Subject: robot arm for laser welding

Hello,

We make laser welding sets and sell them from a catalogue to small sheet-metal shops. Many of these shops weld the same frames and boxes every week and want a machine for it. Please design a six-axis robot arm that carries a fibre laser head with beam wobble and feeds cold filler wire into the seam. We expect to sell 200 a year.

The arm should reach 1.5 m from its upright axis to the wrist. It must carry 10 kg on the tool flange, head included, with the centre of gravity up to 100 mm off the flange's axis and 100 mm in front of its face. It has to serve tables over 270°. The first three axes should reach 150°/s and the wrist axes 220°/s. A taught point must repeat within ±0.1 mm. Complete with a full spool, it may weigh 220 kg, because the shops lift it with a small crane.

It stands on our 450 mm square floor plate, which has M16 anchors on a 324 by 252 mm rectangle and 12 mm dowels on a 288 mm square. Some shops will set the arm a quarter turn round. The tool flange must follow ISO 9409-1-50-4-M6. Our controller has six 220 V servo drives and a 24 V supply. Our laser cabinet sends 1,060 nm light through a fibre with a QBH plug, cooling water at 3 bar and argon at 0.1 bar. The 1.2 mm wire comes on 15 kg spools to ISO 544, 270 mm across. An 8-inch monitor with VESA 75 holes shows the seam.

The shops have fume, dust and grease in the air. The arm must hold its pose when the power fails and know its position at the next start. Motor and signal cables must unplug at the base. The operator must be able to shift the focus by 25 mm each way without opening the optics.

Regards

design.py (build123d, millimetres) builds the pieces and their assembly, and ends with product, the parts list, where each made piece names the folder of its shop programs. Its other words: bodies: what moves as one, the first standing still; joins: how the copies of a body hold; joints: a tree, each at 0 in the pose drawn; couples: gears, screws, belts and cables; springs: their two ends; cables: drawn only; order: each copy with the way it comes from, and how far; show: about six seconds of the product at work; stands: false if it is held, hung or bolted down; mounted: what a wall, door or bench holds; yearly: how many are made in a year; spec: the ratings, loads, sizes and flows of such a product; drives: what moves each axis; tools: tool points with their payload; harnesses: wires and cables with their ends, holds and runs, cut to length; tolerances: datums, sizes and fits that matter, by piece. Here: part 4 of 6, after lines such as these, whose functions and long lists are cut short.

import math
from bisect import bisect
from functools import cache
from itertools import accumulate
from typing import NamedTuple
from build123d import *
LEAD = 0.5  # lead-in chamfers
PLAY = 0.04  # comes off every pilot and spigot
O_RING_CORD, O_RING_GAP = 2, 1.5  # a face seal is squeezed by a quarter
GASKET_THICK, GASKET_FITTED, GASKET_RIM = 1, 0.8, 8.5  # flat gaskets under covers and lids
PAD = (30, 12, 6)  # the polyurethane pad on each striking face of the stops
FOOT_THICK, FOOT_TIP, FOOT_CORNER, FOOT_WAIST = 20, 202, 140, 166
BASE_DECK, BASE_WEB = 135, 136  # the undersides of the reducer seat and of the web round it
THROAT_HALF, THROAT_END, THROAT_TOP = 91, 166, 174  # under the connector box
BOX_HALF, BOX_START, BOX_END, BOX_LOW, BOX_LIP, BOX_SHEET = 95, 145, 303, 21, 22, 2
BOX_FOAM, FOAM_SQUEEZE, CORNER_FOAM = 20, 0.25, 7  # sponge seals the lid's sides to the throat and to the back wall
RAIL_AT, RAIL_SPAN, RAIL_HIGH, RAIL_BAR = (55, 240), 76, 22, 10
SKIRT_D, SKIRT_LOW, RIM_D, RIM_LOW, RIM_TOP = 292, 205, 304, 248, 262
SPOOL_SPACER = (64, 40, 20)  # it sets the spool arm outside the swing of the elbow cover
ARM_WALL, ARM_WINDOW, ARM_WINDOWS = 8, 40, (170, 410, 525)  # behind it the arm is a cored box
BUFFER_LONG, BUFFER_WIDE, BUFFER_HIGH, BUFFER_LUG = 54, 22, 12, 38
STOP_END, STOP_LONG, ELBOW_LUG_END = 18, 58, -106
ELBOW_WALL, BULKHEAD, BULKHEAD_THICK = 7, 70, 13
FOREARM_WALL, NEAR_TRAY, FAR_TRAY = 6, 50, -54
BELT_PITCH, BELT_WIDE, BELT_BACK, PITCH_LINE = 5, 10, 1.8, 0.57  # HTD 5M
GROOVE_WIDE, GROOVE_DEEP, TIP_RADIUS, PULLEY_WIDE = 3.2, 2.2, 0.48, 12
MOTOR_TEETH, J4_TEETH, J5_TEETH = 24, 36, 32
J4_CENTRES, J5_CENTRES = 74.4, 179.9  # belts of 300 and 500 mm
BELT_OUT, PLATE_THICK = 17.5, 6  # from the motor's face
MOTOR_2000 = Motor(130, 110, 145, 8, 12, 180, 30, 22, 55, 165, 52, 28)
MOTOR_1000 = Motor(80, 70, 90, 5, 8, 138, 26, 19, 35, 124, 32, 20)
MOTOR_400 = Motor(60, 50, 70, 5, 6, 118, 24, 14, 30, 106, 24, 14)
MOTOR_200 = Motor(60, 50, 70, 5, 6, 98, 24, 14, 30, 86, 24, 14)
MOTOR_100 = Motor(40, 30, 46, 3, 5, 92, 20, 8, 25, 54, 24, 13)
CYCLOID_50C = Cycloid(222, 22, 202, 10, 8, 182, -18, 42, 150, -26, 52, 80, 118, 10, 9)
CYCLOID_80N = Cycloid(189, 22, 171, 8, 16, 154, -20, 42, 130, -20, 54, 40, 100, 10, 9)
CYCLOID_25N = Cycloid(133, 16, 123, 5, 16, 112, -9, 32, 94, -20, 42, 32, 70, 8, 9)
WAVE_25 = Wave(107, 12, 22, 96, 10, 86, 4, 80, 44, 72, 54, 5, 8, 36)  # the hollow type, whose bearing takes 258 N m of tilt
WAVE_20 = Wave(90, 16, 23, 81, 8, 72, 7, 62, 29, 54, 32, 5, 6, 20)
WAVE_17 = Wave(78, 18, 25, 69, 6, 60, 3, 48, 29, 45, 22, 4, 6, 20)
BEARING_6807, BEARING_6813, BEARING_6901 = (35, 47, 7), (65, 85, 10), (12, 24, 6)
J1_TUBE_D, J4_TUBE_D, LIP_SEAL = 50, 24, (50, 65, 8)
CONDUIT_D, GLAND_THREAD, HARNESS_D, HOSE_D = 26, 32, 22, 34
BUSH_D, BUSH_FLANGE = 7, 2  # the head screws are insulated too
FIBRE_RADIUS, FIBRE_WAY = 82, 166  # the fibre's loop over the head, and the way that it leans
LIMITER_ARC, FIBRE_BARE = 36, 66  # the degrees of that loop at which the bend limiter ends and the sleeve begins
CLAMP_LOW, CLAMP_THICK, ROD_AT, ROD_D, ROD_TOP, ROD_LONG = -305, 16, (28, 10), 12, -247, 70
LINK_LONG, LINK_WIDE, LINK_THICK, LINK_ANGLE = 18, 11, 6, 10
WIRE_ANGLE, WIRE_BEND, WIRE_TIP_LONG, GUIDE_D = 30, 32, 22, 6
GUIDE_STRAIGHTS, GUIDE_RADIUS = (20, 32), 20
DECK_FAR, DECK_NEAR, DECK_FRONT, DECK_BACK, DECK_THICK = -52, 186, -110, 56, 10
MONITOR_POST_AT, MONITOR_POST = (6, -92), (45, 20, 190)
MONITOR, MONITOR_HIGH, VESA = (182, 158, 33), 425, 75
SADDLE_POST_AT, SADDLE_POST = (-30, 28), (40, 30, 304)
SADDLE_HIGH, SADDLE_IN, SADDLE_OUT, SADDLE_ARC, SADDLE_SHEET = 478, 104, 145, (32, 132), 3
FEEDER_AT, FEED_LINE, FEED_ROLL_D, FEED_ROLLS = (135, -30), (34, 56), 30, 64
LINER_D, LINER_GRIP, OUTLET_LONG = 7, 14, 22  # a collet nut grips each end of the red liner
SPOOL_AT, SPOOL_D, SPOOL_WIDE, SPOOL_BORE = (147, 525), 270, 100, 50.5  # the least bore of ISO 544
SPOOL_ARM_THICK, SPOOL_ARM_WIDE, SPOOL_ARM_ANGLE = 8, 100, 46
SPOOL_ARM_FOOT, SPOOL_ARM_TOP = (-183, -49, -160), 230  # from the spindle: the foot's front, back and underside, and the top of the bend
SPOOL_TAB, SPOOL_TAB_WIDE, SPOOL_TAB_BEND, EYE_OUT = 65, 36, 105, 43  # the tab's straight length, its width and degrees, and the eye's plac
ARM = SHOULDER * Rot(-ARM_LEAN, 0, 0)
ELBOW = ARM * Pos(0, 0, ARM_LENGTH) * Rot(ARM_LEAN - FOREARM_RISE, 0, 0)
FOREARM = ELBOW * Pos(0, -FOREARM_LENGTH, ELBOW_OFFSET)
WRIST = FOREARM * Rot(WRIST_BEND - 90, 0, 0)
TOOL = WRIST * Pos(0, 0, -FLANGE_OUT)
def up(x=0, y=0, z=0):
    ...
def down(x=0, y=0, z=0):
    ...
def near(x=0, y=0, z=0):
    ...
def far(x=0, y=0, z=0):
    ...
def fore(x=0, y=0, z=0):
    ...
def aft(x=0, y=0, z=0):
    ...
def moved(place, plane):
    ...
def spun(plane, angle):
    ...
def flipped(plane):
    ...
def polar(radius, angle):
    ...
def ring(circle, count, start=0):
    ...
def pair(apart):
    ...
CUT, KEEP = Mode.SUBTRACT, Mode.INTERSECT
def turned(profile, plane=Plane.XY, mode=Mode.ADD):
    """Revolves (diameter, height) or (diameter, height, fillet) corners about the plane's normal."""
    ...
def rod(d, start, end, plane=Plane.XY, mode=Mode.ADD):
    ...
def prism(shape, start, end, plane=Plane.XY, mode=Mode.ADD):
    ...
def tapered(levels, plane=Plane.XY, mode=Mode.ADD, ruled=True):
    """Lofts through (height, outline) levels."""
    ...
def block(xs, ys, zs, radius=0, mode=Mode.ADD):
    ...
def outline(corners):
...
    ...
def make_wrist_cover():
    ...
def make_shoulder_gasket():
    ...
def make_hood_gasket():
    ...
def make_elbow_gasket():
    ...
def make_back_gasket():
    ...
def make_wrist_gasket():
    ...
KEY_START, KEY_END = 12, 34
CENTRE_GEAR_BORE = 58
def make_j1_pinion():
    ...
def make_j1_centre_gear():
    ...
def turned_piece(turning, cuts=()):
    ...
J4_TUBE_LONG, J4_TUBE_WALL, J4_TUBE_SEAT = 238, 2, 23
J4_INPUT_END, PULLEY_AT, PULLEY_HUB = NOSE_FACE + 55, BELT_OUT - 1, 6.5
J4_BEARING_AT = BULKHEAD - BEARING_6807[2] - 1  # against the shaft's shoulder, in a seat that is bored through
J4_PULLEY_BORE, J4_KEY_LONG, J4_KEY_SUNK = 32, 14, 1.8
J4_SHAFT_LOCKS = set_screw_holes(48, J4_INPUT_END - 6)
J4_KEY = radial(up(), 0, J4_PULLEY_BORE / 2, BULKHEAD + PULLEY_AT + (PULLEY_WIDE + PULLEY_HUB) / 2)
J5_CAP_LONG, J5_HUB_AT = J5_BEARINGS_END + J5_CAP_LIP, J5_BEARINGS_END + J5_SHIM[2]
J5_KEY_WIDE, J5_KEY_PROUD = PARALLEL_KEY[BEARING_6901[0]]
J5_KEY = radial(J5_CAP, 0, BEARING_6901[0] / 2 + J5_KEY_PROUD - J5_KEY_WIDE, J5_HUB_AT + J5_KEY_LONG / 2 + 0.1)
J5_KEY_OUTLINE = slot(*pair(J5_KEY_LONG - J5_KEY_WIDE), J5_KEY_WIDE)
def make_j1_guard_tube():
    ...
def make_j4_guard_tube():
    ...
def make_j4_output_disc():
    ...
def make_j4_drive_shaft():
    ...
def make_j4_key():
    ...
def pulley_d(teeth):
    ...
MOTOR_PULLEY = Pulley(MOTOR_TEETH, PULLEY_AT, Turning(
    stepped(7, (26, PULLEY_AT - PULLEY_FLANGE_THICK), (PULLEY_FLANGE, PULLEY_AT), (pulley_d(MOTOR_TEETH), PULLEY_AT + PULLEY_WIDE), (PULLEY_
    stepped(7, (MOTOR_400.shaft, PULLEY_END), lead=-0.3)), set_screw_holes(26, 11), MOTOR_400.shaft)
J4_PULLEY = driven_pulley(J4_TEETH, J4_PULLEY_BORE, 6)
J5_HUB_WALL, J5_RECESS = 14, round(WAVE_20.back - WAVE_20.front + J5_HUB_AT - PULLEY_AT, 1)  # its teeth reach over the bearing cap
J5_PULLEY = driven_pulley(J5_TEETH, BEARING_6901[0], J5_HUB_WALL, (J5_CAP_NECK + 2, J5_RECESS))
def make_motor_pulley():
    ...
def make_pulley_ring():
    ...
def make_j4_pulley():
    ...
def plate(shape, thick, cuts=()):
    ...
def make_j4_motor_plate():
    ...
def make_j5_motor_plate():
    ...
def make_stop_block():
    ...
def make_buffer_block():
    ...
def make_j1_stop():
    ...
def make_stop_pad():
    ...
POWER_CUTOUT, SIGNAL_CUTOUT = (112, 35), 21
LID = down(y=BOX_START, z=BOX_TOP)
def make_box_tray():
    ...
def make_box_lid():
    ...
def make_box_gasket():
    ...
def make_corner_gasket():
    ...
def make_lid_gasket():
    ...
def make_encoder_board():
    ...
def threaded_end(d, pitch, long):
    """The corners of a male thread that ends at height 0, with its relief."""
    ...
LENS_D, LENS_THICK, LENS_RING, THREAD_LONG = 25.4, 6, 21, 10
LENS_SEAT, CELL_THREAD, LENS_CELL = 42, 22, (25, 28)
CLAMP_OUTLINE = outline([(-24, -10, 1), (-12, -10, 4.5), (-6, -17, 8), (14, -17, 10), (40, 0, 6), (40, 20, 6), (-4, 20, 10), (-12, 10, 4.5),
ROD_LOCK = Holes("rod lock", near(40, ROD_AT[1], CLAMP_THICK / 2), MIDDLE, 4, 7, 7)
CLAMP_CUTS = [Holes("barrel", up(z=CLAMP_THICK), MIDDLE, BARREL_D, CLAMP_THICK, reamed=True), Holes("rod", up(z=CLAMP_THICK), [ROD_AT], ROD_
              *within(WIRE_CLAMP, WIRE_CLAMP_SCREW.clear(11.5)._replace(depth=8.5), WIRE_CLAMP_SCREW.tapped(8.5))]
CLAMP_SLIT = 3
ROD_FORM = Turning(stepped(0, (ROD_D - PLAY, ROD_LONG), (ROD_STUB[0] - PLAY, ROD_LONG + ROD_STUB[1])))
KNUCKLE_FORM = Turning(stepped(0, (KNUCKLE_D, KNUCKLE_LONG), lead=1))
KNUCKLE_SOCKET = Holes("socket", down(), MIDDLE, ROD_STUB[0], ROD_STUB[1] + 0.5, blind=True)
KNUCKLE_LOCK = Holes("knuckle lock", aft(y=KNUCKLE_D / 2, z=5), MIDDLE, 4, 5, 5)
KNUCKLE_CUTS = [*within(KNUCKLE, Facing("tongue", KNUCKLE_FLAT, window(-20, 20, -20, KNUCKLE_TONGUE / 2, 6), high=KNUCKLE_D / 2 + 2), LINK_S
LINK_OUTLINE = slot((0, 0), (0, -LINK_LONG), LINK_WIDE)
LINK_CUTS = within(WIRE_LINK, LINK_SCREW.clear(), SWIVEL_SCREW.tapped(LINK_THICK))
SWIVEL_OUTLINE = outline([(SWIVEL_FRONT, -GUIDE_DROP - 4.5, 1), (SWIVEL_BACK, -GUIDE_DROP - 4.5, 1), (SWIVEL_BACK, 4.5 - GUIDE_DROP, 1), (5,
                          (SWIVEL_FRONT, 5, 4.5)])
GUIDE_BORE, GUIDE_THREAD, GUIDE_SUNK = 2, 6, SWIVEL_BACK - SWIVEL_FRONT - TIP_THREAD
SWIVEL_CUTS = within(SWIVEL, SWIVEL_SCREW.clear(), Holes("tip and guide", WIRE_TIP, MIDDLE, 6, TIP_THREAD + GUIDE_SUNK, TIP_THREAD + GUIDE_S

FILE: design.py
WIRE_TIP_FORM = Turning([*threaded_end(6, 1, TIP_THREAD), (7, 0), (7, 6), (4, WIRE_TIP_LONG)], [(2.5, -TIP_THREAD), (2.5, 10), (1.5, 10.2), (1.5, WIRE_TIP_LONG)])


def make_wire_clamp():
    with BuildPart() as part:
        prism(CLAMP_OUTLINE, 0, CLAMP_THICK)
        machine(CLAMP_CUTS)
        block((-30, 0), (-CLAMP_SLIT / 2, CLAMP_SLIT / 2), (0, CLAMP_THICK), mode=CUT)
    return part.part


def make_wire_rod():
    return turned_piece(ROD_FORM)


def make_wire_knuckle():
    return turned_piece(KNUCKLE_FORM, [KNUCKLE_SOCKET, *KNUCKLE_CUTS])


def make_wire_link():
    return plate(LINK_OUTLINE, LINK_THICK, LINK_CUTS)


def make_swivel_block():
    return plate(SWIVEL_OUTLINE, SWIVEL_THICK, SWIVEL_CUTS)


def guide_path():
    with BuildLine() as path:
        Line((0, 0), (GUIDE_STRAIGHTS[0], 0))
        arc = JernArc((GUIDE_STRAIGHTS[0], 0), (1, 0), GUIDE_RADIUS, WIRE_BEND)
        PolarLine(arc @ 1, GUIDE_STRAIGHTS[1], WIRE_BEND)
    return path.wire()


NIPPLE = moved(WIRE_GUIDE.location, Plane(guide_path() @ 1, z_dir=guide_path() % 1))


def make_wire_guide():
    with BuildPart() as part:
        with BuildSketch(near()):
            Circle(GUIDE_D / 2)
            Circle(GUIDE_BORE / 2, mode=CUT)
        sweep(path=guide_path())
    return part.part


def make_wire_tip():
    return turned_piece(WIRE_TIP_FORM)


# ---------------------------------------------------------------- Deck, posts and saddle

DECK_OUTLINE = window(DECK_FAR, DECK_NEAR, DECK_FRONT, DECK_BACK, 5)
DECK_CUTS = within(DECK, DECK_SCREWS._replace(plane=flipped(DECK_SCREWS.plane.offset(DECK_THICK))).clear(),
                   *[screws.clear(DECK_THICK) for screws in (MONITOR_POST_SCREWS, SADDLE_POST_SCREWS, FEEDER_SCREWS)])
MONITOR_POST_CUTS = within(MONITOR_FOOT, MONITOR_POST_SCREWS.tapped(), VESA_POST_SCREWS.clear())
SADDLE_POST_CUTS = within(SADDLE_FOOT, SADDLE_POST_SCREWS.tapped(), *[screws.tapped() for screws in (*SADDLE_SCREWS, DECK_HOSE_SCREW)])
VESA_OUTLINE = tile(VESA + 16, VESA + 16, 6)
VESA_CUTS = within(VESA_PLATE, VESA_SCREWS.clear(), VESA_POST_SCREWS.tapped(VESA_THICK))


def make_deck():
    return plate(DECK_OUTLINE, DECK_THICK, DECK_CUTS)


def make_monitor_post():
    return plate(tile(*MONITOR_POST[:2]), MONITOR_POST[2], MONITOR_POST_CUTS)


def make_saddle_post():
    return plate(tile(*SADDLE_POST[:2]), SADDLE_POST[2], SADDLE_POST_CUTS)


def make_monitor_plate():
    return plate(VESA_OUTLINE, VESA_THICK, VESA_CUTS)


SADDLE_TIE = SADDLE_ARC[1] - 4  # where a cable tie holds the bundle
SADDLE_FLOOR_WIDE = SADDLE_POST[0] - 0.5  # welded to the far cheek only, so that both cheeks seat on the post


def sector(inner, outer):
    angles = (SADDLE_ARC[0], 90, SADDLE_ARC[1])
    with BuildSketch() as sketch:
        with BuildLine():
            for r in (inner, outer):
                ThreePointArc(*[polar(r, a) for a in angles])
            for a in SADDLE_ARC:
                Line(polar(inner, a), polar(outer, a))
        make_face()
    return sketch.face()


def cheek_flat():
    with BuildSketch() as sketch:
        add(sector(SADDLE_IN - 3, SADDLE_OUT))
        fillet(sketch.vertices(), 3)
        add(window(-SADDLE_POST[1] / 2, SADDLE_POST[1] / 2, SADDLE_IN - 52, SADDLE_IN + 10, 3))
        with Locations(*SADDLE_SPOTS):
            Circle(CLEARANCE[5] / 2, mode=CUT)
        with Locations(polar(SADDLE_IN + 10, SADDLE_TIE)):
            Circle(3, mode=CUT)
    return sketch.face()


@cache
def make_saddle_cheek():
    return plate(cheek_flat(), SADDLE_SHEET)


def make_saddle_floor():
    return plate(sector(SADDLE_IN, SADDLE_IN + SADDLE_SHEET), SADDLE_FLOOR_WIDE)


# ---------------------------------------------------------------- Spool holder

SPOOL_ARM_HOLES = within(SPOOL_ARM, SPOOL_ARM_SCREWS.clear(), Holes("spindle", SPINDLE, MIDDLE, 12.5, SPOOL_ARM_THICK))
EYE_THREAD = within(SPOOL_ARM, Holes("wire eye", WIRE_EYE, MIDDLE, 10, SPOOL_ARM_THICK, SPOOL_ARM_THICK, fine=1))
WIRE_EYE_FORM = Turning([*threaded_end(10, 1, EYE_TAIL), (16, 0), (16, 6), (11, 8), (9, 20)], [*stepped(-EYE_TAIL, (5, -3), (4.2, -1), (3, 18.5), lead=0), (6, 20)])
SPOOL_SPACER_CUTS = within(SPOOL_ARM_SCREWS.plane, SPOOL_ARM_SCREWS.clear(SPOOL_SPACER[2]))
SPINDLE_TAIL, SPINDLE_LONG, SPINDLE_THREAD = 25, 114, 26
SPINDLE_FORM = Turning([*threaded_end(12, 1.75, SPINDLE_TAIL), (36, 0), (36, SPINDLE_COLLAR), (SPINDLE_D - 0.2, SPINDLE_COLLAR), (SPINDLE_D - 0.2, HUB_BEARING + 1),
                        (SPINDLE_D - 2.2, HUB_BEARING + 2), (10, HUB_BEARING + 2), (10, SPINDLE_LONG - 1), (8, SPINDLE_LONG)])
SPINDLE_CUTS = [Facing("flat", fore(y=-SPINDLE_FLAT), window(-15, 15, HUB_BEARING + 3, SPINDLE_LONG + 10, 6), high=2)]
HUB_END, HUB_THREAD, DRIVE_PIN_AT = HUB_FLANGE + SPOOL_WIDE + 14, 48, 44.5  # the drive pin stands where ISO 544 has it
HUB_FORM = Turning(stepped(0, (110, HUB_FLANGE), (SPOOL_BORE - 0.5, HUB_END - 22), (HUB_THREAD, HUB_END), lead=1), stepped(0, (SPINDLE_D, HUB_BEARING), (30, HUB_END), lead=-LEAD))
HUB_CUTS = [Holes("drive pin", down(), [(0, DRIVE_PIN_AT)], 7.9, HUB_FLANGE)]
HUB_NUT_FORM = Turning(stepped(0, (76, 14), lead=1), stepped(0, (HUB_THREAD, 14), lead=0))
HUB_NUT_CUTS = [Bore("finger flute", up(*spot, 14), 22, 10) for spot in ring(88, 6)]
SPRING_D, SPRING_WIRE, SPRING_FREE = 19, 2.5, 26  # 230 N, for a drag of 1.2 N m


def spool_arm_outline(tab_end, radius=0):
    """The slanted strip with its upright foot, and the tab as far as a height."""
    (front, back, low), slope = SPOOL_ARM_FOOT, math.tan(math.radians(SPOOL_ARM_ANGLE))
    tab_back = TAB_FRONT + SPOOL_TAB_WIDE
    return outline([(front, low, 4), (back, low, 12), (back, (back - strip_edge(1, 0)) * slope, 8), (strip_edge(1, TAB_ROOT - 1), TAB_ROOT - 1, 6),
                    (tab_back, TAB_ROOT - 1), (tab_back, tab_end, radius), (TAB_FRONT, tab_end, radius), (TAB_FRONT, TAB_ROOT - 1), (front, (front - strip_edge(-1, 0)) * slope, 8)])


def make_spool_arm():
    half = SPOOL_TAB_WIDE / 2
    with BuildPart() as part:
        prism(spool_arm_outline(TAB_ROOT), 0, SPOOL_ARM_THICK)
        revolve(part.faces().sort_by(Axis.Y)[-1], TAB_AXIS, SPOOL_TAB_BEND)
        prism(outline([(-half, 0), (half, 0), (half, SPOOL_TAB, TAB_CORNER), (-half, SPOOL_TAB, TAB_CORNER)]), -SPOOL_ARM_THICK, 0, TAB)
        machine(SPOOL_ARM_HOLES + EYE_THREAD)
    return part.part


def make_spool_spacer():
    return plate(tile(*SPOOL_SPACER[:2]), SPOOL_SPACER[2], SPOOL_SPACER_CUTS)


def make_wire_eye():
    return turned_piece(WIRE_EYE_FORM)


def make_spool_spindle():
    return turned_piece(SPINDLE_FORM, SPINDLE_CUTS)


def make_spool_hub():
    return turned_piece(HUB_FORM, HUB_CUTS)


def make_hub_nut():
    return turned_piece(HUB_NUT_FORM, HUB_NUT_CUTS)


@cache
def washer(outer, bore, thick):
    with BuildPart() as part:
        rod(outer, 0, thick)
        rod(bore, 0, thick, mode=CUT)
    return part.part


def brake_washer_flat():
    outer, bore, _ = BRAKE_WASHER
    with BuildSketch() as sketch:
        Circle(outer / 2)
        Circle(bore / 2, mode=CUT)
        add(window(-bore / 2, bore / 2, -bore, -SPINDLE_FLAT - 0.25))
    return sketch.face()


def make_brake_washer():
    return plate(brake_washer_flat(), BRAKE_WASHER[2])


def make_brake_spring():
    return washer(SPRING_D, SPRING_D - 2 * SPRING_WIRE, SPRING_FITTED)


# ---------------------------------------------------------------- Bought parts: fasteners


@cache
def make_screw(size, length):
    with BuildPart() as part:
        turned([(0, -length), (size - 1, -length), (size, 0.5 - length), (size, 0), (HEAD[size], 0), (HEAD[size], 0.9 * size), (HEAD[size] - size / 6, size), (0, size)])
        prism(hexagon(KEY[size]), 0.45 * size, size, mode=CUT)
    return part.part


@cache
def make_button_screw(size, length):
    with BuildPart() as part:
        turned([(0, -length), (size - 1, -length), (size, 0.5 - length), (size, 0), (d := {4: 7.6, 10: 17.5}[size], 0), (d, 0.1 * size), (0.72 * d, 0.55 * size, 0.6 * size), (0, 0.55 * size)])
        prism(hexagon(0.6 * size), 0.2 * size, size, mode=CUT)
    return part.part


@cache
def make_set_screw(size, length):
    with BuildPart() as part:
        turned([(0, -length), (size - 1, -length), (size, 0.5 - length), (size, 0), (0, 0)])
        prism(hexagon(size / 2), -0.4 * size, 0, mode=CUT)
    return part.part


@cache
def make_nut(size, flats, high, collar=0):
    with BuildPart() as part:
        prism(hexagon(flats), 0, high)
        turned([(0, 0), (flats, 0), (flats + high, high / 2), (flats, high), (0, high)], mode=KEEP)
        if collar:
            turned([(0, high), (0.94 * flats, high), (0.8 * flats, high + collar), (0, high + collar)])
        rod(size, 0, high + collar, mode=CUT)
    return part.part


@cache
def make_pin(d, length):
    return turned_piece(Turning(stepped(0, (d, length), lead=0.6)))


def make_grooved_pin(d, length):
    with BuildPart() as part:
        add(make_pin(d, length))
        for spot in ring(d, 3):
            rod(1, 0, length / 2, up(*spot), CUT)
    return part.part


@cache
def make_clinch_nut(size):
    shank, body, high = CLINCH[size]
    return turned_piece(Turning(stepped(-0.9, (shank, 0), (body, high), lead=0), stepped(-0.9, (size, high), lead=0)))


@cache
def make_insulating_bush():
    return turned_piece(Turning(stepped(-10, (BUSH_D - 0.2, 0), (11, BUSH_FLANGE), lead=0), stepped(-10, (5.2, BUSH_FLANGE), lead=0)))


def make_bearing_ring(sizes, inner):
    bore, outer, wide = sizes
    split_at = bore + (outer - bore) / 3
    return washer(split_at - 0.1, bore, wide) if inner else washer(outer, split_at, wide)


O_RING_AT = -5


def case_ring(unit):
    return unit.body - 2 * O_RING_CORD


def make_o_ring(bore, cord=O_RING_CORD):
    with BuildPart() as part:
        Torus((bore + cord) / 2, cord / 2)
    return part.part


def make_lip_seal():
    bore, outer, wide = LIP_SEAL
    with BuildPart() as part:
        turned([(outer, 0), (outer, wide), (bore + 2, wide), (bore - 0.2, 2), (bore + 3, 1), (bore + 5, wide - 2), (outer - 4, wide - 2), (outer - 4, 0)])
    return part.part


# ---------------------------------------------------------------- Bought parts: motors and reducers


def rotor_profile(motor, gap):
    d, pack = motor.shaft - 0.02 + gap, 0.45 * motor.frame + 10 * gap
    front, back, end = gap - 18, -0.55 * motor.length - gap, motor.cap - motor.length - gap
    return [(0, end), (d, end), (d, back), (pack, back), (pack, front), (d, front), (d, motor.shaft_long - LEAD), (d - 1, motor.shaft_long), (0, motor.shaft_long)]


@cache
def make_motor(motor):
    waist, corner = motor.cap - motor.length, motor.circle + 2.8 * motor.screw
    pilot = 6 if motor is MOTOR_2000 else 3
    signal = 13.1, 7.1, 6  # Micro-Fit 2x4
    plug = (18.6, 13.2, 11) if motor is MOTOR_2000 else (10.1, 7.1, 6)  # Mega-Fit or Micro-Fit 2x3
    with BuildPart() as part:
        prism(tile(motor.frame, motor.frame), waist, 0)
        rod(corner, waist, 0, mode=KEEP)
        for angle in (45, 135, 225, 315):
            relief = HEAD[motor.screw] + 1.5
            prism(slot(polar(motor.circle / 2, angle), polar(corner, angle), relief) + disc(2.2 * relief, *polar(corner / 2 + 0.1 * relief, angle)), waist, -motor.flange, mode=CUT)
        Holes("screws", up(), ring(motor.circle, 4, 45), CLEARANCE[motor.screw], motor.flange).cut()
        turned([(0, 0), (motor.pilot - PLAY, 0), (motor.pilot - PLAY, pilot - 0.2), (motor.pilot - 0.5, pilot), (0, pilot)])
        turned([(0, waist), (0.74 * motor.frame, waist), (0.72 * motor.frame, -motor.length, 3), (0, -motor.length)])
        terminal = aft(y=motor.socket_out, z=-motor.socket_back)
        sockets = () if motor is MOTOR_100 else (signal, plug)  # the smallest comes with leads
        prism(tile(motor.socket_apart + plug[0] + 3 * len(sockets), plug[1] + 6, 2), -14, 0, terminal)
        for spot, (wide, high, deep) in zip(pair(motor.socket_apart), sockets):
            prism(Pos(*spot) * tile(wide, high), -deep, 0, terminal, CUT)
        turned(rotor_profile(motor, 0.1), mode=CUT)
    return part.part


@cache
def make_rotor(motor):
    with BuildPart() as part:
        turned(rotor_profile(motor, 0))
        add_key(motor.shaft, KEY_START, min(KEY_END, motor.shaft_long) - 2, near())
        if motor.shaft > 15:
            rod(6, motor.shaft_long - 17, motor.shaft_long, mode=CUT)
    return part.part


def carrier_profile(unit, gap):
    d = unit.carrier - PLAY + 2 * gap
    return [(0, unit.tail - gap), (d, unit.tail - gap), (d, 4 - gap), (d + 8, 4 - gap), (d + 8, 14 + gap), (d, 14 + gap), (d, unit.face - LEAD), (d - 1, unit.face), (0, unit.face)]


def make_cycloid_case(unit):
    d = unit.body - PLAY
    with BuildPart() as part:
        Turning(stepped(unit.back, (d, O_RING_AT - 1.4), (unit.body - 3.2, O_RING_AT + 1.4), (d, 0), (unit.flange, unit.thick), (d, unit.nose), lead=1)).add()
        turned(carrier_profile(unit, 0.05), mode=CUT)
        Holes("screws", up(z=unit.thick), ring(unit.circle, unit.count, 180 / unit.count), CLEARANCE[unit.screw], unit.thick).cut()
    return part.part


def make_cycloid_carrier(unit):
    with BuildPart() as part:
        turned(carrier_profile(unit, 0))
        rod(unit.bore, unit.tail, unit.face, mode=CUT)
        if unit is CYCLOID_50C:  # the race of the hollow input
            rod(unit.bore + 8.1, 3.95, 14.05, mode=CUT)
        Holes("threads", up(z=unit.face), ring(unit.out_circle, unit.out_count), unit.out_screw, 20).cut()
    return part.part


def make_j1_input():
    unit = CYCLOID_50C
    with BuildPart() as part:
        Turning(stepped(unit.tail - 9, (CENTRE_GEAR_BORE - PLAY, unit.tail - 3), (unit.bore - 0.1, 4), (unit.bore + 8, 14), (unit.bore - 0.1, unit.face - 6)), stepped(unit.tail - 9, (54, unit.face - 6), lead=0)).add()
        Holes("threads", down(z=unit.tail - 3), J1_GEAR_SCREWS.spots, 4, 12).cut()
    return part.part


def make_input_gear(unit, motor, screw):
    seat = motor.shaft_long + screw.grip
    with BuildPart() as part:
        Turning(stepped(6, (unit.bore - 2, seat)), stepped(6, (motor.shaft, motor.shaft_long), (CLEARANCE[6], seat), lead=-LEAD)).add()
        cut_keyway(motor.shaft, 6, KEY_END)
    return part.part


def output_profile(unit, gap):
    d, back = unit.output - PLAY + 2 * gap, -unit.front - gap
    return [(0, back), (d + 6, back), (d + 6, 5 - unit.front + gap), (d, 5 - unit.front + gap), (d, -LEAD), (d - 1, 0), (0, 0)]


def generator_profile(unit, gap):
    d, cam, front = unit.generator - PLAY + 2 * gap, unit.tail - 14 + 2 * gap, -unit.front - 1 + 10 * gap
    return [(0, -unit.length - 3.5), (d, -unit.length - 3.5), (d, 3 - unit.length - gap), (cam, 3 - unit.length - gap), (cam, front), (0, front)]


def make_wave_case(unit):
    with BuildPart() as part:
        Turning(stepped(-unit.length, (unit.tail - PLAY, -unit.back), (unit.flange, -unit.front), (unit.nose - PLAY, -unit.nose_at))).add()
        turned(output_profile(unit, 0.05), mode=CUT)
        turned(generator_profile(unit, 0.1), mode=CUT)
        rod(unit.tail - 12.4, 2.9 - unit.length, -unit.front, mode=CUT)
        Holes("screws", up(z=-unit.front), ring(unit.circle, unit.count, 90), CLEARANCE[4], unit.back - unit.front).cut()
    return part.part


def make_wave_output(unit):
    with BuildPart() as part:
        turned(output_profile(unit, 0))
        add(Pos(Z=3 - unit.length) * washer(unit.tail - 12.6, unit.tail - 13.9, unit.length - unit.front - 3))  # the flexspline's cup
        Holes("threads", up(), ring(unit.out_circle, unit.out_count), unit.out_screw, 10).cut()
        rod(*((28, -unit.front, 0) if unit is WAVE_25 else (13, -unit.front, -12)), mode=CUT)
        if unit is WAVE_20:
            rod(J5_PILOT_HEAD, -J5_PILOT_HALF, 0, mode=CUT)
    return part.part


def make_wave_generator(unit):
    with BuildPart() as part:
        turned(generator_profile(unit, 0))
        if unit is WAVE_25:
            rod(unit.generator - PLAY, J4_UNIT.origin.Y - J4_INPUT_END, -unit.length)
            add_key(unit.generator, J4_UNIT.origin.Y - J4_INPUT_END + 1, -unit.length - 3, far())
            rod(28, -70, 0, mode=CUT)
        elif unit is WAVE_20:
            cap, shaft = down(z=-unit.back), BEARING_6901[0]
            rod(unit.generator, J5_BEARINGS_AT - 1, J5_HUB_AT, cap, CUT)
            rod(J5_SHIM[0], 0, J5_BEARINGS_AT, cap)
            rod(shaft + 0.01, 0, J5_BEARINGS_END, cap)
            rod(shaft - PLAY / 2, 0, J5_HUB_AT + J5_KEY_LONG + 1, cap)
            prism(J5_KEY_OUTLINE, 0, J5_KEY_WIDE, moved(J5_UNIT.location.inverse(), J5_KEY), CUT)
        else:
            rod(unit.generator - PLAY, -unit.length - 6.5, -unit.length)
            rod(MOTOR_100.shaft, -40, 0, mode=CUT)
            machine(within(J6_UNIT, J6_HUB_SCREW))
            cut_keyway(MOTOR_100.shaft, -40, 0, spun(up(), -90))
    return part.part


def make_belt(teeth, centres):
    """An HTD belt as it lies on the tips of both pulleys; the motor's pulley is at the origin."""
    with BuildPart() as part:  # its teeth are left out
        for grow, mode in ((2 * BELT_BACK, Mode.ADD), (0.04, CUT)):
            prism(drop(pulley_d(MOTOR_TEETH) + grow, (0, centres), pulley_d(teeth) + grow), 0, BELT_WIDE, mode=mode)
    return part.part


# ---------------------------------------------------------------- Bought parts: electrics


@cache
def make_gland():
    with BuildPart() as part:
        turned([(0, -11), (GLAND_THREAD, -11), (GLAND_THREAD, 0), (CONDUIT_D + 8, 0), (CONDUIT_D + 8, 22, 3), (0, 22)])
        prism(hexagon(36), 0, 6)
        rod(CONDUIT_D, -11, 22, mode=CUT)
    return part.part


def clamp_high(d):
    return 12 + d / 2


@cache
def make_conduit_clamp(d):
    """A saddle with a hinged lid, latched shut; the key reaches the screw through the lid."""
    bore = fore(z=clamp_high(d))
    with BuildPart() as part:
        prism(outline([(-10, 0), (10, 0), (d / 2, clamp_high(d)), (-d / 2, clamp_high(d))]), -9, 9, fore())
        rod(d + 7, -9, 9, bore)
        prism(disc(7, -d / 2 - 4), -9, 9, bore)  # hinge
        prism(window(d / 2, d / 2 + 7, -5, 5, 1), -7, 7, bore)  # latch
        rod(d, -9, 9, bore, CUT)
        top = clamp_high(d) + d / 2 + 4
        Holes("screw", up(z=top), MIDDLE, CLEARANCE[6], top, sink=(11, top - 4)).cut()
    return part.part


@cache
def make_core_plug():
    with BuildPart() as part:
        turned([(0, 0), (ARM_WINDOW - 3, 0), (ARM_WINDOW - 3, -8), (ARM_WINDOW - 1, -8), (ARM_WINDOW + 0.4, -6), (ARM_WINDOW + 0.4, 0), (ARM_WINDOW + 6, 0), (ARM_WINDOW + 6, 2, 1), (0, 2)])
    return part.part


def make_tie_mount():
    with BuildPart() as part:
        prism(tile(9, 14, 2), 0, 6.5)
        prism(window(-2.5, 2.5, 4.2, 5.6), -5, 5, near(), CUT)
        machine(within(TIE_MOUNT, TIE_MOUNT_SCREW.clear(6.5)))
    return part.part


def make_tie_rail():
    outer, inner = (RAIL_SPAN + RAIL_BAR) / 2, (RAIL_SPAN - RAIL_BAR) / 2
    bow = [(inner, RAIL_HIGH - 8, 2), (inner, 0), (outer, 0), (outer, RAIL_HIGH, 6)]
    with BuildPart() as part:
        prism(outline(bow + [(-u, *rest) for u, *rest in reversed(bow)]), -RAIL_BAR / 2, RAIL_BAR / 2, near())
        machine(within(RAIL, RAIL_SCREWS.tapped(12)))
    return part.part


def make_grease_nipple():
    with BuildPart() as part:
        turned([(0, -5.5), (8, -5.5), (8, 3), (5, 4), (4.5, 6), (6.5, 7.5, 1), (4, 9.5), (0, 9.5)])
        prism(hexagon(9), 0, 3)
    return part.part


def make_power_socket():
    long = POWER_CUTOUT[0]
    with BuildPart() as part:
        prism(tile(long + 28, 43, 4), 0, 4)
        prism(tile(long + 8, 43, 4), 4, 29)
        for side in (-1, 1):  # locking levers
            prism(Pos(side * (long / 2 + 5), 0) * tile(36, 51, 3) - Pos(side * long / 2, 0) * tile(38, 43), 17, 27)
        prism(tile(*POWER_CUTOUT, 2), 0, 29, mode=CUT)
        machine(within(POWER_SOCKET, POWER_SOCKET_SCREWS.clear()))
    return part.part


POWER_MODULES = [(1, 4, 4), (1, 4, 4), (2, 4, 2.5), (2, 4, 2.5), (2, 6, 1.6)]  # columns, rows and pin: J1, J2, J3 and J4, J5 and J6, brakes

def make_power_insert():
    with BuildPart() as part:
        prism(tile(*POWER_CUTOUT, 2), 4, 20)
        prism(tile(88, 28, 2), -12, 4)
        with BuildSketch(up(z=20)):
            for k, (columns, rows, pin) in enumerate(POWER_MODULES):
                with Locations((14.6 * (k - 2.5), 0)), GridLocations(6, 28 / rows, columns, rows):
                    Circle(pin / 2)
        extrude(amount=-6, mode=CUT)
    return part.part


def make_signal_socket():
    with BuildPart() as part:
        prism(tile(29, 29, 3), 0, 3)
        rod(23, 3, 20)
        turned([(0, 0), *stepped(0, (19, 4), (21, 6), (19, 20), lead=0), (0, 20)], mode=CUT)
        machine(within(SIGNAL_SOCKET, SIGNAL_SOCKET_SCREWS.clear()))
    return part.part


def make_signal_insert():
    return turned_piece(Turning(stepped(-8, (19, 4), (21, 6), (19, 14))))


def make_cell_clip():
    with BuildPart() as part:
        prism(tile(CELL_APART + 10, 26, 2), 0, 3)
        for u, _ in pair(CELL_APART):
            rod(CELL_D + 3, -13, 13, fore(u, z=CELL_D / 2 + 3))
            rod(CELL_D, -13, 13, fore(u, z=CELL_D / 2 + 3), CUT)
        block((-40, 40), (-14, 14), (CELL_D - 5, 40), mode=CUT)
        machine(within(CELL_CLIP, CELL_CLIP_SCREWS.clear()))
    return part.part


# ---------------------------------------------------------------- Bought parts: welding equipment

FIBRE_PLUG_LONG, FIBRE_NIPPLES, FITTING_LONG, SCANNER_LONG, CAMERA_LONG, DRIVER_HIGH = 121, (70, 94), 16, 8, 88, 26
ANGLED_HIGH, ANGLED_LONG, PLUG_THREAD = 10, 16, 5  # elbow fittings and the angled plug
ANGLED_EXIT, SCANNER_PLUG = aft(z=ANGLED_HIGH), near(*SCANNERS[0].offset(SCANNER_LONG).origin)
WATER_MOUTHS = [moved(port.location, ANGLED_EXIT.offset(ANGLED_LONG)) for port in WATER_PORTS]


def make_fibre_socket():
    with BuildPart() as part:
        Turning(stepped(-THREAD_LONG, (27, 0), (37, 16), (34, 18), (37, 36), (31, 40)), stepped(-THREAD_LONG, (16, 40), lead=0)).add()
    return part.part


def fibre_loop(angle):
    """The fibre's section, so many degrees along its loop from the end of the plug."""
    return Plane(Rot(0, 0, FIBRE_WAY) * Pos(FIBRE_RADIUS, 0, FIBRE_PLUG_LONG) * Rot(0, angle, 0) * Pos(X=-FIBRE_RADIUS))


def make_fibre_plug():
    start = fibre_loop(0)
    with BuildPart() as part:
        Turning(stepped(4, (15.96, 40), (30, 46), (24, 50), (31, 58), (25, 108), (28, 114), (22, FIBRE_PLUG_LONG))).add()
        revolve(start * disc(13), Axis(start.from_local_coords((FIBRE_RADIUS, 0)), start.y_dir), LIMITER_ARC)  # the ribbed bend limiter
        for angle in range(3, LIMITER_ARC, 5):
            rod(20 - angle / 10, -2, 2, fibre_loop(angle))
        prism(tile(26, 26, 5), 62, 104)
        for high in FIBRE_NIPPLES:
            rod(8, 12, 22, aft(z=high))
    return part.part


@cache
def make_scanner():
    with BuildPart() as part:
        prism(slot(*pair(27), 7.5), 0, 3)
        turned([(0, -19), (3, -19), (3, -13), (SCANNER_D - PLAY, -13), (SCANNER_D - PLAY, 0), (25, 0), (25, 3), (21, 3), (21, SCANNER_LONG, 2), (0, SCANNER_LONG)])
        prism(tile(14, 17, 4), -0.75, 0.75, fore(z=-SCANNER_REACH))
        Holes("screws", up(z=3), pair(27), CLEARANCE[3], 3).cut()
        rod(8, SCANNER_LONG - PLUG_THREAD - 1, SCANNER_LONG, mode=CUT)
    return part.part


def make_scanner_plug():
    with BuildPart() as part:
        Turning(stepped(-PLUG_THREAD, (8, 0), (12, 4), (9, 5), (14, ANGLED_HIGH + 6), lead=1)).add()
        turned([(0, 0), (9, 0), (9, ANGLED_LONG - 6), (6, ANGLED_LONG), (0, ANGLED_LONG)], ANGLED_EXIT)
    return part.part


def make_fold_mirror():
    wide, thick, long = MIRROR
    return plate(window(-wide / 2, wide / 2, 0, thick), long)


def make_lens_cell():
    d, long = LENS_CELL
    with BuildPart() as part:
        Turning(stepped(1 - THREAD_LONG, (CELL_THREAD, 0), (d - PLAY, long))).add()
        Holes("pin key", up(z=long), pair(d - 4), 2, 3).cut()
    return part.part


def make_camera():
    """Its thread is long enough to turn the camera upright and lock it there with a nut."""
    with BuildPart() as part:
        Turning(stepped(-THREAD_LONG, (16, THREAD_LONG), (26, 24), (29, 36), (26, 50))).add()
        prism(tile(29, 29, 3), 50, CAMERA_LONG)
    return part.part


def make_scanner_driver():
    with BuildPart() as part:
        prism(tile(*DRIVER_SIZE, 1), 0, DRIVER_HIGH)
        machine(within(DRIVER, DRIVER_SCREWS.clear(DRIVER_HIGH)))
    return part.part


@cache
def make_fitting():
    with BuildPart() as part:
        Turning(stepped(-4, (5, 0), (10, 13), (8, 14), (11, FITTING_LONG))).add()
        prism(hexagon(10), 0, 5)
        rod(2.5, -4, FITTING_LONG, mode=CUT)
    return part.part


@cache
def make_elbow_fitting():
    """Its body swivels on the threaded stem."""
    with BuildPart() as part:
        Turning(stepped(-4, (5, 0), (7, 3), (10.5, ANGLED_HIGH + 6))).add()
        prism(hexagon(8), 0, 3)
        turned([(0, 0), *stepped(0, (10, ANGLED_LONG - 3), (8, ANGLED_LONG - 2), (10, ANGLED_LONG), lead=0), (0, ANGLED_LONG)], ANGLED_EXIT)
        rod(3, -4, ANGLED_HIGH + 2, mode=CUT)
        rod(2.5, 0, ANGLED_LONG, ANGLED_EXIT, CUT)
    return part.part


def make_thumb_screw():
    return turned_piece(Turning(stepped(-DRAWER_SCREW.length, (3, 0), (6, 12), (9, 26))))


LAMP_HEAD = Plane((-16, 6, -8), z_dir=(*polar(1, 132), 0))
LAMP_LONG = 52


def make_lamp():
    with BuildPart() as part:
        prism(slot((0, 0), (-24, 14), 9), 0, 1.5)
        turned([(0, 2), (15, 2), (16, 0), (21, 0, 1), (23, 26, 20), (14, 46), (9, LAMP_LONG), (0, LAMP_LONG)], LAMP_HEAD)
        rod(CLEARANCE[4], 0, 1.5, mode=CUT)
    return part.part


NIPPLE_LONG = 30


def make_conduit_nipple():
    with BuildPart() as part:
        Turning(stepped(-GUIDE_THREAD, (11, 10), (9, 16), (12, NIPPLE_LONG)),
                stepped(-GUIDE_THREAD, (6, 1), (2, NIPPLE_LONG - LINER_GRIP), (LINER_D, NIPPLE_LONG), lead=0)).add()
    return part.part


def make_outlet_fitting():
    with BuildPart() as part:
        Turning(stepped(-7, (6, 0), (11, OUTLET_LONG))).add()
        prism(hexagon(12), 0, 5)
        prism(hexagon(13), OUTLET_LONG - 12, OUTLET_LONG - 1)  # collet nut
        rod(GUIDE_BORE, -7, OUTLET_LONG, mode=CUT)
        rod(LINER_D, OUTLET_LONG - LINER_GRIP, OUTLET_LONG, mode=CUT)
    return part.part


def make_monitor():
    wide, high, deep = MONITOR
    with BuildPart() as part:
        tapered([(0, tile(wide - 24, high - 24, 6)), (14, tile(wide, high, 5)), (deep, tile(wide, high, 5))])
        prism(Pos(0, 4) * tile(wide - 20, high - 34), deep - 3, deep, mode=CUT)
        for k in range(-2, 3):
            rod(6, deep, deep + 1, up(18 * k, 10 - high / 2))
        Holes("threads", down(), VESA_SCREWS.spots, 4, 8).cut()
    return part.part


def make_monitor_screen():
    return plate(Pos(0, 4) * tile(MONITOR[0] - 20, MONITOR[1] - 34), 2)


FEEDER_MOTOR = up(-16, 10, 70)
KNOB_THREAD = Holes("pressure knob", up(FEED_LINE[0], 62, 92), MIDDLE, 6, 14, 14)
LINER_THREADS = within(FEEDER, Holes("inlet", FEED_INLET, MIDDLE, 5, 6, 6), Holes("outlet", FEED_OUTLET, MIDDLE, 6, 9, 9))


def make_feeder_frame():
    out, line = FEED_LINE
    with BuildPart() as part:
        prism(tile(56, 140, 5), 0, 8)
        prism(outline([(-70, 0), (70, 0), (70, 74, 8), (-70, 74, 8)]), 16, out - 6, near())
        prism(outline([(-52, 8, 4), (44, 8, 4), (44, 70, 6), (-24, 70, 6), (-52, 48, 14)]), -40, 16, near())  # worm gearbox
        for side in (-1, 1):
            roll = side * FEED_ROLLS / 2, line + FEED_ROLL_D / 2 + 1
            prism(outline([(side * 4, 70), (side * 68, 70), (side * 70, 92, 4), (side * 40, 102, 12), (side * 4, 98, 8)]), 18, out - 6, near())  # pressure arm
            prism(slot(roll, (side * 12, 92), 13), out + 6, out + 10, near())
            rod(10, out - 6, out + 12, near(0, side * 12, 92))
            turned([(0, -6), (10, -6), (10, -5), (FEED_ROLL_D, -5), (FEED_ROLL_D, 5), (10, 5), (10, 13), (0, 13)], near(out, *roll))
            block((16, out + 8), sorted((side * 54, side * 70)), (line - 10, 92), 3)
        turned([(0, -18), (12, -18), (12, -8), (8, 0), (0, 0)], LINER_THREADS[0].plane)  # wire guides
        rod(14, -6, 0, LINER_THREADS[1].plane)
        rod(2, -90, 90, aft(out, z=line), CUT)
        for plane in (*FEED_ROLL_PLANES, FEED_GEAR):
            rod(10.1, -17.1, 0, moved(FEEDER.location.inverse(), plane), CUT)
        rod(30, -8, 0, FEEDER_MOTOR, CUT)
        machine([Holes("threads", down(), FEEDER_SCREWS.spots, 6, 8), KNOB_THREAD, *LINER_THREADS])
    return part.part


def make_feeder_motor():
    return turned_piece(Turning(stepped(-7, (30, 0), (62, 8), (59, 82), (62, 94), (22, 98), lead=1)))


def make_feeder_knob():
    return turned_piece(Turning(stepped(-10, (6, 0), (8, 10), (17, 20), (20, 46), lead=1)))


@cache
def make_feed_roll():
    with BuildPart() as part:
        Turning(stepped(-17, (10, -5.9), (FEED_ROLL_D, -0.6), (FEED_ROLL_D - 1.2, 0.6), (FEED_ROLL_D, 5), (18, 11))).add()
        rod(11, 8, 11, mode=CUT)
    return part.part


def make_feed_gear():
    return turned_piece(Turning(stepped(-17, (10, -5.9), (38, 2), (14, 7))))


SPOOL_BARREL, SPOOL_CHEEK, WIRE_COIL = 148, 9, 252


def make_spool():
    with BuildPart() as part:
        for plane in (up(), down(z=SPOOL_WIDE)):
            turned([(SPOOL_BARREL - 6, 0), (SPOOL_BARREL, 0), (SPOOL_BARREL, 6), (SPOOL_D - 6, 6), (SPOOL_D - 6, 0), (SPOOL_D, 0), (SPOOL_D, SPOOL_CHEEK),
                    (SPOOL_BARREL, SPOOL_CHEEK), (SPOOL_BARREL, SPOOL_WIDE / 2), (SPOOL_BARREL - 6, SPOOL_WIDE / 2), (SPOOL_BARREL - 6, 11), (SPOOL_BORE + 6, 11),
                    (SPOOL_BORE + 6, SPOOL_WIDE / 2), (SPOOL_BORE, SPOOL_WIDE / 2), (SPOOL_BORE, 0), (SPOOL_BORE + 6, 0), (SPOOL_BORE + 6, 8), (SPOOL_BARREL - 6, 8)], plane)
            with BuildSketch(plane.offset(0.5)):
                with PolarLocations((SPOOL_D + SPOOL_BARREL) / 4 - 1.5, 24):
                    Rectangle((SPOOL_D - SPOOL_BARREL) / 2, 2.5)
            extrude(amount=6)
        rod(11, 7, 12, up(y=DRIVE_PIN_AT), CUT)
    return part.part


def make_display():
    return plate(tile(*DISPLAY[:2], 3), DISPLAY[2], [Pocket("screen", up(z=DISPLAY[2]), tile(DISPLAY[0] - 8, DISPLAY[1] - 8), 1)])


@cache
def make_stud():
    return turned_piece(Turning(stepped(-50, (16, 0), lead=0.6)))  # only its length above the floor


# ---------------------------------------------------------------- Assembly

SCREWS = [
    J1_CASE_SCREWS, J1_CARRIER_SCREWS, J1_GEAR_SCREWS, J1_MOTOR_SCREWS, J1_PINION_SCREW, HOOD_SCREWS, J1_STOP_SCREWS, TRAY_SCREWS, LID_NEAR_SCREWS,
    LID_FAR_SCREWS, LID_FRONT_SCREWS, LID_BACK_SCREWS, POWER_SOCKET_SCREWS, SIGNAL_SOCKET_SCREWS, BOARD_SCREWS, CELL_CLIP_SCREWS, BOX_CLAMP_SCREW, BOX_EARTH_SCREW,
    BASE_EARTH_SCREW, J2_CASE_SCREWS, J2_CARRIER_SCREWS, J2_MOTOR_SCREWS, J2_GEAR_SCREW, SHOULDER_COVER_SCREWS, *J2_BUFFER_SCREWS, *ARM_CLAMP_SCREWS, ARM_HOSE_SCREW,
    J3_CASE_SCREWS, J3_CARRIER_SCREWS, J3_MOTOR_SCREWS, J3_GEAR_SCREW, ELBOW_COVER_SCREWS, *ARM_STOP_SCREWS, J4_CASE_SCREWS, J4_OUTPUT_SCREWS, NECK_SCREWS,
    J4_MOTOR_SCREWS, J4_PLATE_SCREWS, BACK_COVER_SCREWS, J5_CASE_SCREWS, J5_OUTPUT_SCREWS, J5_MOTOR_SCREWS, J5_PLATE_SCREWS, JACK_SCREWS, TRUNNION_SCREWS,
    NEAR_COVER_SCREWS, FAR_COVER_SCREWS, J6_CASE_SCREWS, J6_MOTOR_SCREWS, J6_OUTPUT_SCREWS, TOOL_SCREWS, HEAD_SCREWS, HEAD_LID_SCREWS, *SCANNER_SCREWS, DRIVER_SCREWS,
    BARREL_SCREWS, WIRE_CLAMP_SCREW, SWIVEL_SCREW, TOOL_HOSE_SCREW, DECK_SCREWS, MONITOR_POST_SCREWS, SADDLE_POST_SCREWS, FEEDER_SCREWS, VESA_POST_SCREWS, VESA_SCREWS,
    *SADDLE_SCREWS, DECK_HOSE_SCREW, TURRET_HOSE_SCREW, SPOOL_ARM_SCREWS, RAIL_SCREWS, TIE_MOUNT_SCREW, MIRROR_SCREWS, SHIELD_SCREW, SIDE_COVER_SCREWS,
    MANIFOLD_SCREWS, LINK_SCREW,
]
J4_MOTOR = spun(J4_PLATE, 180)
J4_PULLEY_SEAT, J5_PULLEY_SEAT = J4_AXIS.offset(BULKHEAD + PULLEY_AT), near(NEAR_TRAY + PULLEY_AT)
J5_INPUT_BEARINGS = (J5_BEARINGS_AT, J5_BEARINGS_AT + BEARING_6901[2])
BELT_MOTORS = [ELBOW * J4_MOTOR.location, FOREARM * J5_MOTOR.location]
LOCKS = [
    *[ELBOW * J4_AXIS.location * hole.plane.location for hole in J4_SHAFT_LOCKS],
    *[ELBOW * J4_PULLEY_SEAT.location * hole.plane.location for hole in J4_PULLEY.holes],
    *[place * hole.plane.location for place in BELT_MOTORS for hole in MOTOR_PULLEY.holes],
    *[FOREARM * J5_PULLEY_SEAT.location * hole.plane.offset(6 - J5_HUB_WALL).location for hole in J5_PULLEY.holes],
    TOOL * WIRE_CLAMP.location * ROD_LOCK.plane.location,
    TOOL * KNUCKLE.location * KNUCKLE_LOCK.plane.offset(2).location,
]
PLUGS = [ELBOW * J3_VENT.offset(-1).location, *[ARM * plane.location for plane in ARM_PLUGS], WRIST * WRIST_PLUG.location, J1_VENT.offset(-1).location, J2_VENT.location]
PADS = [  # each pad's stop, link and seat
    *[("J1 stop-1", "base", moved(J1_STOP.location, side(0, J1_STOP_HORN[1] - 2 - PAD[0] / 2, J1_STOP_THICK - PAD[1] / 2).offset(J1_STOP_HORN[0] / 2))) for side in (near, far)],
    *[(f"{piece}-{k}", name, moved(plane.location, side(STOP_END - long + PAD[0] / 2, 0, BUFFER_HIGH / 2).offset(BUFFER_WIDE / 2)))
      for piece, name, planes, long in (("Buffer block", "turret", J2_BUFFERS, BUFFER_LONG), ("Stop block", "upper arm", ARM_STOPS, STOP_LONG))
      for k, (plane, side) in enumerate(zip(planes, (fore, aft)), 1)]]
STUDS = ANCHORS


def on(plane, high=0):
    return plane.offset(high).location


def screw_places(piece):
    return [FRAME[s.link] * on(s.plane, s.seat) * Pos(*spot) for s in SCREWS if s.piece == piece for spot in s.spots]


def washer_places(size):
    return [FRAME[s.link] * on(s.plane, s.grip) * Pos(*spot) for s in SCREWS if s.washers and s.size == size for spot in s.spots]


def clinch_places(size):
    return [on(s.plane) * Pos(*spot) * on(down(), BOX_SHEET) for s in CLINCHED if s.size == size for spot in s.spots]


def seal_place(seal):
    return FRAME[seal.link] * on(seal.plane, -O_RING_GAP / 2)


if __name__ == "__main__":
    assembly = Compound(children=[
        Pos() * make_base(),  # Base-1
        *[Pos(*spot, 50) * make_stud() for spot in STUDS],  # Anchor stud
        *[Pos(*spot, FOOT_THICK) * washer(30, 17, 3) for spot in STUDS],  # Anchor washer
        *[Pos(*spot, FOOT_THICK + 3) * make_nut(16, 24, 14.8) for spot in STUDS],  # Anchor nut
        on(TRAY) * make_box_tray(),  # Box tray-1
        on(LID) * make_box_lid(),  # Box lid-1
        on(J1_STOP) * make_j1_stop(),  # J1 stop-1
        *[FRAME[name] * on(plane) * make_stop_pad() for _, name, plane in PADS],  # Stop pad
        *[on(plane) * make_box_gasket() for plane in (fore(y=THROAT_END), aft(y=THROAT_END - BOX_FOAM))],  # Box gasket
        *[on(plane) * make_corner_gasket() for plane in (fore(y=BOX_END - BOX_SHEET), aft(y=BOX_END - BOX_SHEET - BOX_FOAM))],  # Corner gasket
        on(LID, BOX_SHEET) * make_lid_gasket(),  # Lid gasket-1
        on(RAIL) * make_tie_rail(),  # Tie rail-1
        *[on(BOARD, -10) * Pos(*spot) * washer(4.2, 3, 10) for spot in BOARD_HOLES],  # Standoff
        *[place * make_clinch_nut(3) for place in clinch_places(3)],  # Clinch nut M3
        *[place * make_clinch_nut(4) for place in clinch_places(4)],  # Clinch nut M4
        on(BOX_EARTH, RING_TERMINAL) * make_nut(4, 7, 3.2, 1.8),  # Earth nut-1
        on(BOARD) * make_encoder_board(),  # Encoder board-1
        on(CELL_CLIP) * make_cell_clip(),  # Cell clip-1
        *[on(CELL_CLIP) * on(fore(u, CELL_LONG / 2, CELL_D / 2 + 3)) * make_pin(CELL_D, CELL_LONG) for u, _ in pair(CELL_APART)],  # Backup cell
        on(POWER_SOCKET) * make_power_socket(),  # Power socket-1
        on(POWER_SOCKET) * make_power_insert(),  # Power insert-1
        on(SIGNAL_SOCKET) * make_signal_socket(),  # Signal socket-1
        on(SIGNAL_SOCKET) * make_signal_insert(),  # Signal insert-1
        Pos(0, 0, BASE_DECK) * make_j1_guard_tube(),  # J1 guard tube-1
        on(J1_UNIT) * make_cycloid_carrier(CYCLOID_50C),  # J1 carrier-1
        on(J1_UNIT) * make_cycloid_case(CYCLOID_50C),  # J1 case-1
        on(J1_UNIT) * make_j1_input(),  # J1 input-1
        on(J1_UNIT, O_RING_AT) * make_o_ring(case_ring(CYCLOID_50C)),  # J1 O-ring-1
        seal_place(J1_CARRIER_SEAL) * make_o_ring(J1_CARRIER_SEAL.bore),  # Base O-ring-1
        *[seal_place(seal) * make_o_ring(J2_CARRIER_SEAL.bore) for seal in (J2_CARRIER_SEAL, J3_CARRIER_SEAL)],  # Arm O-ring
        *[seal_place(seal) * make_o_ring(MOTOR_2000.pilot) for seal in (J1_MOTOR_SEAL, J2_MOTOR_SEAL)],  # Turret motor O-ring
        seal_place(J3_MOTOR_SEAL) * make_o_ring(MOTOR_1000.pilot),  # Elbow motor O-ring-1
        on(J1_GEAR) * make_j1_centre_gear(),  # J1 centre gear-1
        Pos() * make_turret(),  # Turret-1
        Pos(0, 0, RIM_LOW + 8) * make_lip_seal(),  # Lip seal-1
        on(DOG) * make_grease_nipple(),  # Grease nipple-1

        on(J1_MOTOR) * make_motor(MOTOR_2000),  # J1 motor-1
        on(J1_MOTOR) * make_rotor(MOTOR_2000),  # J1 rotor-1
        on(J2_MOTOR) * make_motor(MOTOR_2000),  # J2 motor-1
        on(J2_MOTOR) * make_rotor(MOTOR_2000),  # J2 rotor-1
        ELBOW * on(J3_MOTOR) * make_motor(MOTOR_1000),  # J3 motor-1
        ELBOW * on(J3_MOTOR) * make_rotor(MOTOR_1000),  # J3 rotor-1
        ELBOW * on(J4_MOTOR) * make_motor(MOTOR_400),  # J4 motor-1
        ELBOW * on(J4_MOTOR) * make_rotor(MOTOR_400),  # J4 rotor-1
        FOREARM * on(J5_MOTOR) * make_motor(MOTOR_200),  # J5 motor-1
        FOREARM * on(J5_MOTOR) * make_rotor(MOTOR_200),  # J5 rotor-1
        WRIST * on(J6_MOTOR) * make_motor(MOTOR_100),  # J6 motor-1
        WRIST * on(J6_MOTOR) * make_rotor(MOTOR_100),  # J6 rotor-1
        on(J1_MOTOR) * make_j1_pinion(),  # J1 pinion-1
        on(J2_UNIT) * make_cycloid_case(CYCLOID_80N),  # J2 case-1
        ARM * on(J2_CARRIER) * make_cycloid_carrier(CYCLOID_80N),  # J2 carrier-1
        on(J2_MOTOR) * make_input_gear(CYCLOID_80N, MOTOR_2000, J2_GEAR_SCREW),  # J2 input gear-1
        on(J2_UNIT, O_RING_AT) * make_o_ring(case_ring(CYCLOID_80N)),  # J2 O-ring-1
        ELBOW * on(J3_UNIT) * make_cycloid_case(CYCLOID_25N),  # J3 case-1
        ARM * on(J3_CARRIER) * make_cycloid_carrier(CYCLOID_25N),  # J3 carrier-1
        ELBOW * on(J3_MOTOR) * make_input_gear(CYCLOID_25N, MOTOR_1000, J3_GEAR_SCREW),  # J3 input gear-1
        ELBOW * on(J3_UNIT, O_RING_AT) * make_o_ring(case_ring(CYCLOID_25N)),  # J3 O-ring-1
        on(HOOD_SEAT) * make_hood_gasket(),  # Hood gasket-1
        on(HOOD_SEAT, GASKET_FITTED) * make_motor_hood(),  # Motor hood-1
        on(SHOULDER_COVER) * make_shoulder_gasket(),  # Shoulder gasket-1
        on(SHOULDER_COVER, GASKET_FITTED) * make_shoulder_cover(),  # Shoulder cover-1
        ARM * make_upper_arm(),  # Upper arm-1
        *[ARM * on(plane) * make_core_plug() for plane in ARM_WINDOW_SEATS],  # Core plug
        *[on(plane) * make_buffer_block() for plane in J2_BUFFERS],  # Buffer block
        *[ARM * on(plane) * make_stop_block() for plane in ARM_STOPS],  # Stop block
        *[ARM * on(plane, -13) * Pos(*STOP_DOWEL[0]) * make_pin(8, 20) for plane in ARM_STOPS],  # Stop dowel
        *[place * make_set_screw(8, 8) for place in PLUGS],  # Grease plug
        *[place * make_gland() for place in (on(TURRET_GLAND), ELBOW * on(ELBOW_GLAND))],  # Conduit gland
        *[ARM * on(plane) * make_conduit_clamp(CONDUIT_D) for plane in ARM_CLAMPS],  # Conduit clamp
        on(BOX_CLAMP) * make_conduit_clamp(HARNESS_D),  # Harness clamp-1
        *[place * make_conduit_clamp(HOSE_D) for place in (on(TURRET_HOSE_CLAMP), ARM * on(ARM_HOSE_CLAMP), ELBOW * on(DECK_HOSE_CLAMP), TOOL * on(TOOL_HOSE_CLAMP))],  # Hose clamp
        *[place * washer(*SPACER) for place in (on(BOX_CLAMP, -SPACER[2]), TOOL * on(TOOL_HOSE_SCREW.plane), on(TURRET_HOSE_SCREW.plane))],  # Clamp spacer
        ELBOW * on(DECK_HOSE_SCREW.plane) * washer(*SPACER[:2], LONG_SPACER),  # Long spacer-1
        on(flipped(BOX_CLAMP_SCREW.plane)) * make_nut(6, 10, 5.2, 1.8),  # Clamp nut-1
        ELBOW * make_elbow(),  # Elbow-1
        ELBOW * on(ELBOW_COVER) * make_elbow_gasket(),  # Elbow gasket-1
        ELBOW * on(ELBOW_COVER, GASKET_FITTED) * make_elbow_cover(),  # Elbow cover-1
        ELBOW * on(BACK_SEAT) * make_back_gasket(),  # Back gasket-1
        ELBOW * on(BACK_SEAT, GASKET_FITTED) * make_back_cover(),  # Back cover-1
        ELBOW * on(J4_UNIT) * make_wave_case(WAVE_25),  # J4 case-1
        FOREARM * on(J4_OUTPUT) * make_wave_output(WAVE_25),  # J4 output-1
        ELBOW * on(J4_UNIT) * make_wave_generator(WAVE_25),  # J4 wave generator-1
        FOREARM * on(J5_UNIT) * make_wave_case(WAVE_20),  # J5 case-1
        WRIST * on(J5_UNIT) * make_wave_output(WAVE_20),  # J5 output-1
        FOREARM * on(J5_UNIT) * make_wave_generator(WAVE_20),  # J5 wave generator-1
        WRIST * on(J6_UNIT) * make_wave_case(WAVE_17),  # J6 case-1
        WRIST * on(J6_UNIT) * make_wave_output(WAVE_17),  # J6 output-1
        WRIST * on(J6_UNIT) * make_wave_generator(WAVE_17),  # J6 wave generator-1
        WRIST * on(J6_HUB_SCREW.plane) * make_set_screw(3, 6),  # Hub screw-1
        ELBOW * on(J4_AXIS) * make_j4_drive_shaft(),  # J4 drive shaft-1
        ELBOW * on(J4_AXIS) * on(J4_KEY, -J4_KEY_SUNK) * make_j4_key(),  # J4 key-1
        ELBOW * on(J4_AXIS, J4_BEARING_AT) * make_bearing_ring(BEARING_6807, True),  # J4 bearing inner-1
        ELBOW * on(J4_AXIS, J4_BEARING_AT) * make_bearing_ring(BEARING_6807, False),  # J4 bearing outer-1
        ELBOW * on(J4_PULLEY_SEAT) * make_j4_pulley(),  # J4 pulley-1
        ELBOW * on(J4_PLATE) * make_j4_motor_plate(),  # J4 motor plate-1
        *[place * make_motor_pulley() for place in BELT_MOTORS],  # Motor pulley
        *[place * Pos(0, 0, PULLEY_AT + PULLEY_WIDE) * make_pulley_ring() for place in BELT_MOTORS],  # Pulley ring
        ELBOW * on(J4_PLATE, BELT_OUT) * make_belt(J4_TEETH, J4_CENTRES),  # J4 belt-1
        *[place * make_set_screw(4, 6) for place in LOCKS],  # Set screw
        FOREARM * on(J4_DISC) * make_j4_output_disc(),  # J4 output disc-1
        FOREARM * on(J4_DISC, 3 - J4_TUBE_LONG) * make_j4_guard_tube(),  # J4 guard tube-1
        FOREARM * make_forearm(),  # Forearm-1
        *[FOREARM * on(plane) * make_wrist_gasket() for plane in (NEAR_COVER, FAR_COVER)],  # Wrist gasket
        *[FOREARM * on(plane, GASKET_FITTED) * make_wrist_cover() for plane in (NEAR_COVER, FAR_COVER)],  # Wrist cover
        FOREARM * on(J5_PLATE) * make_j5_motor_plate(),  # J5 motor plate-1
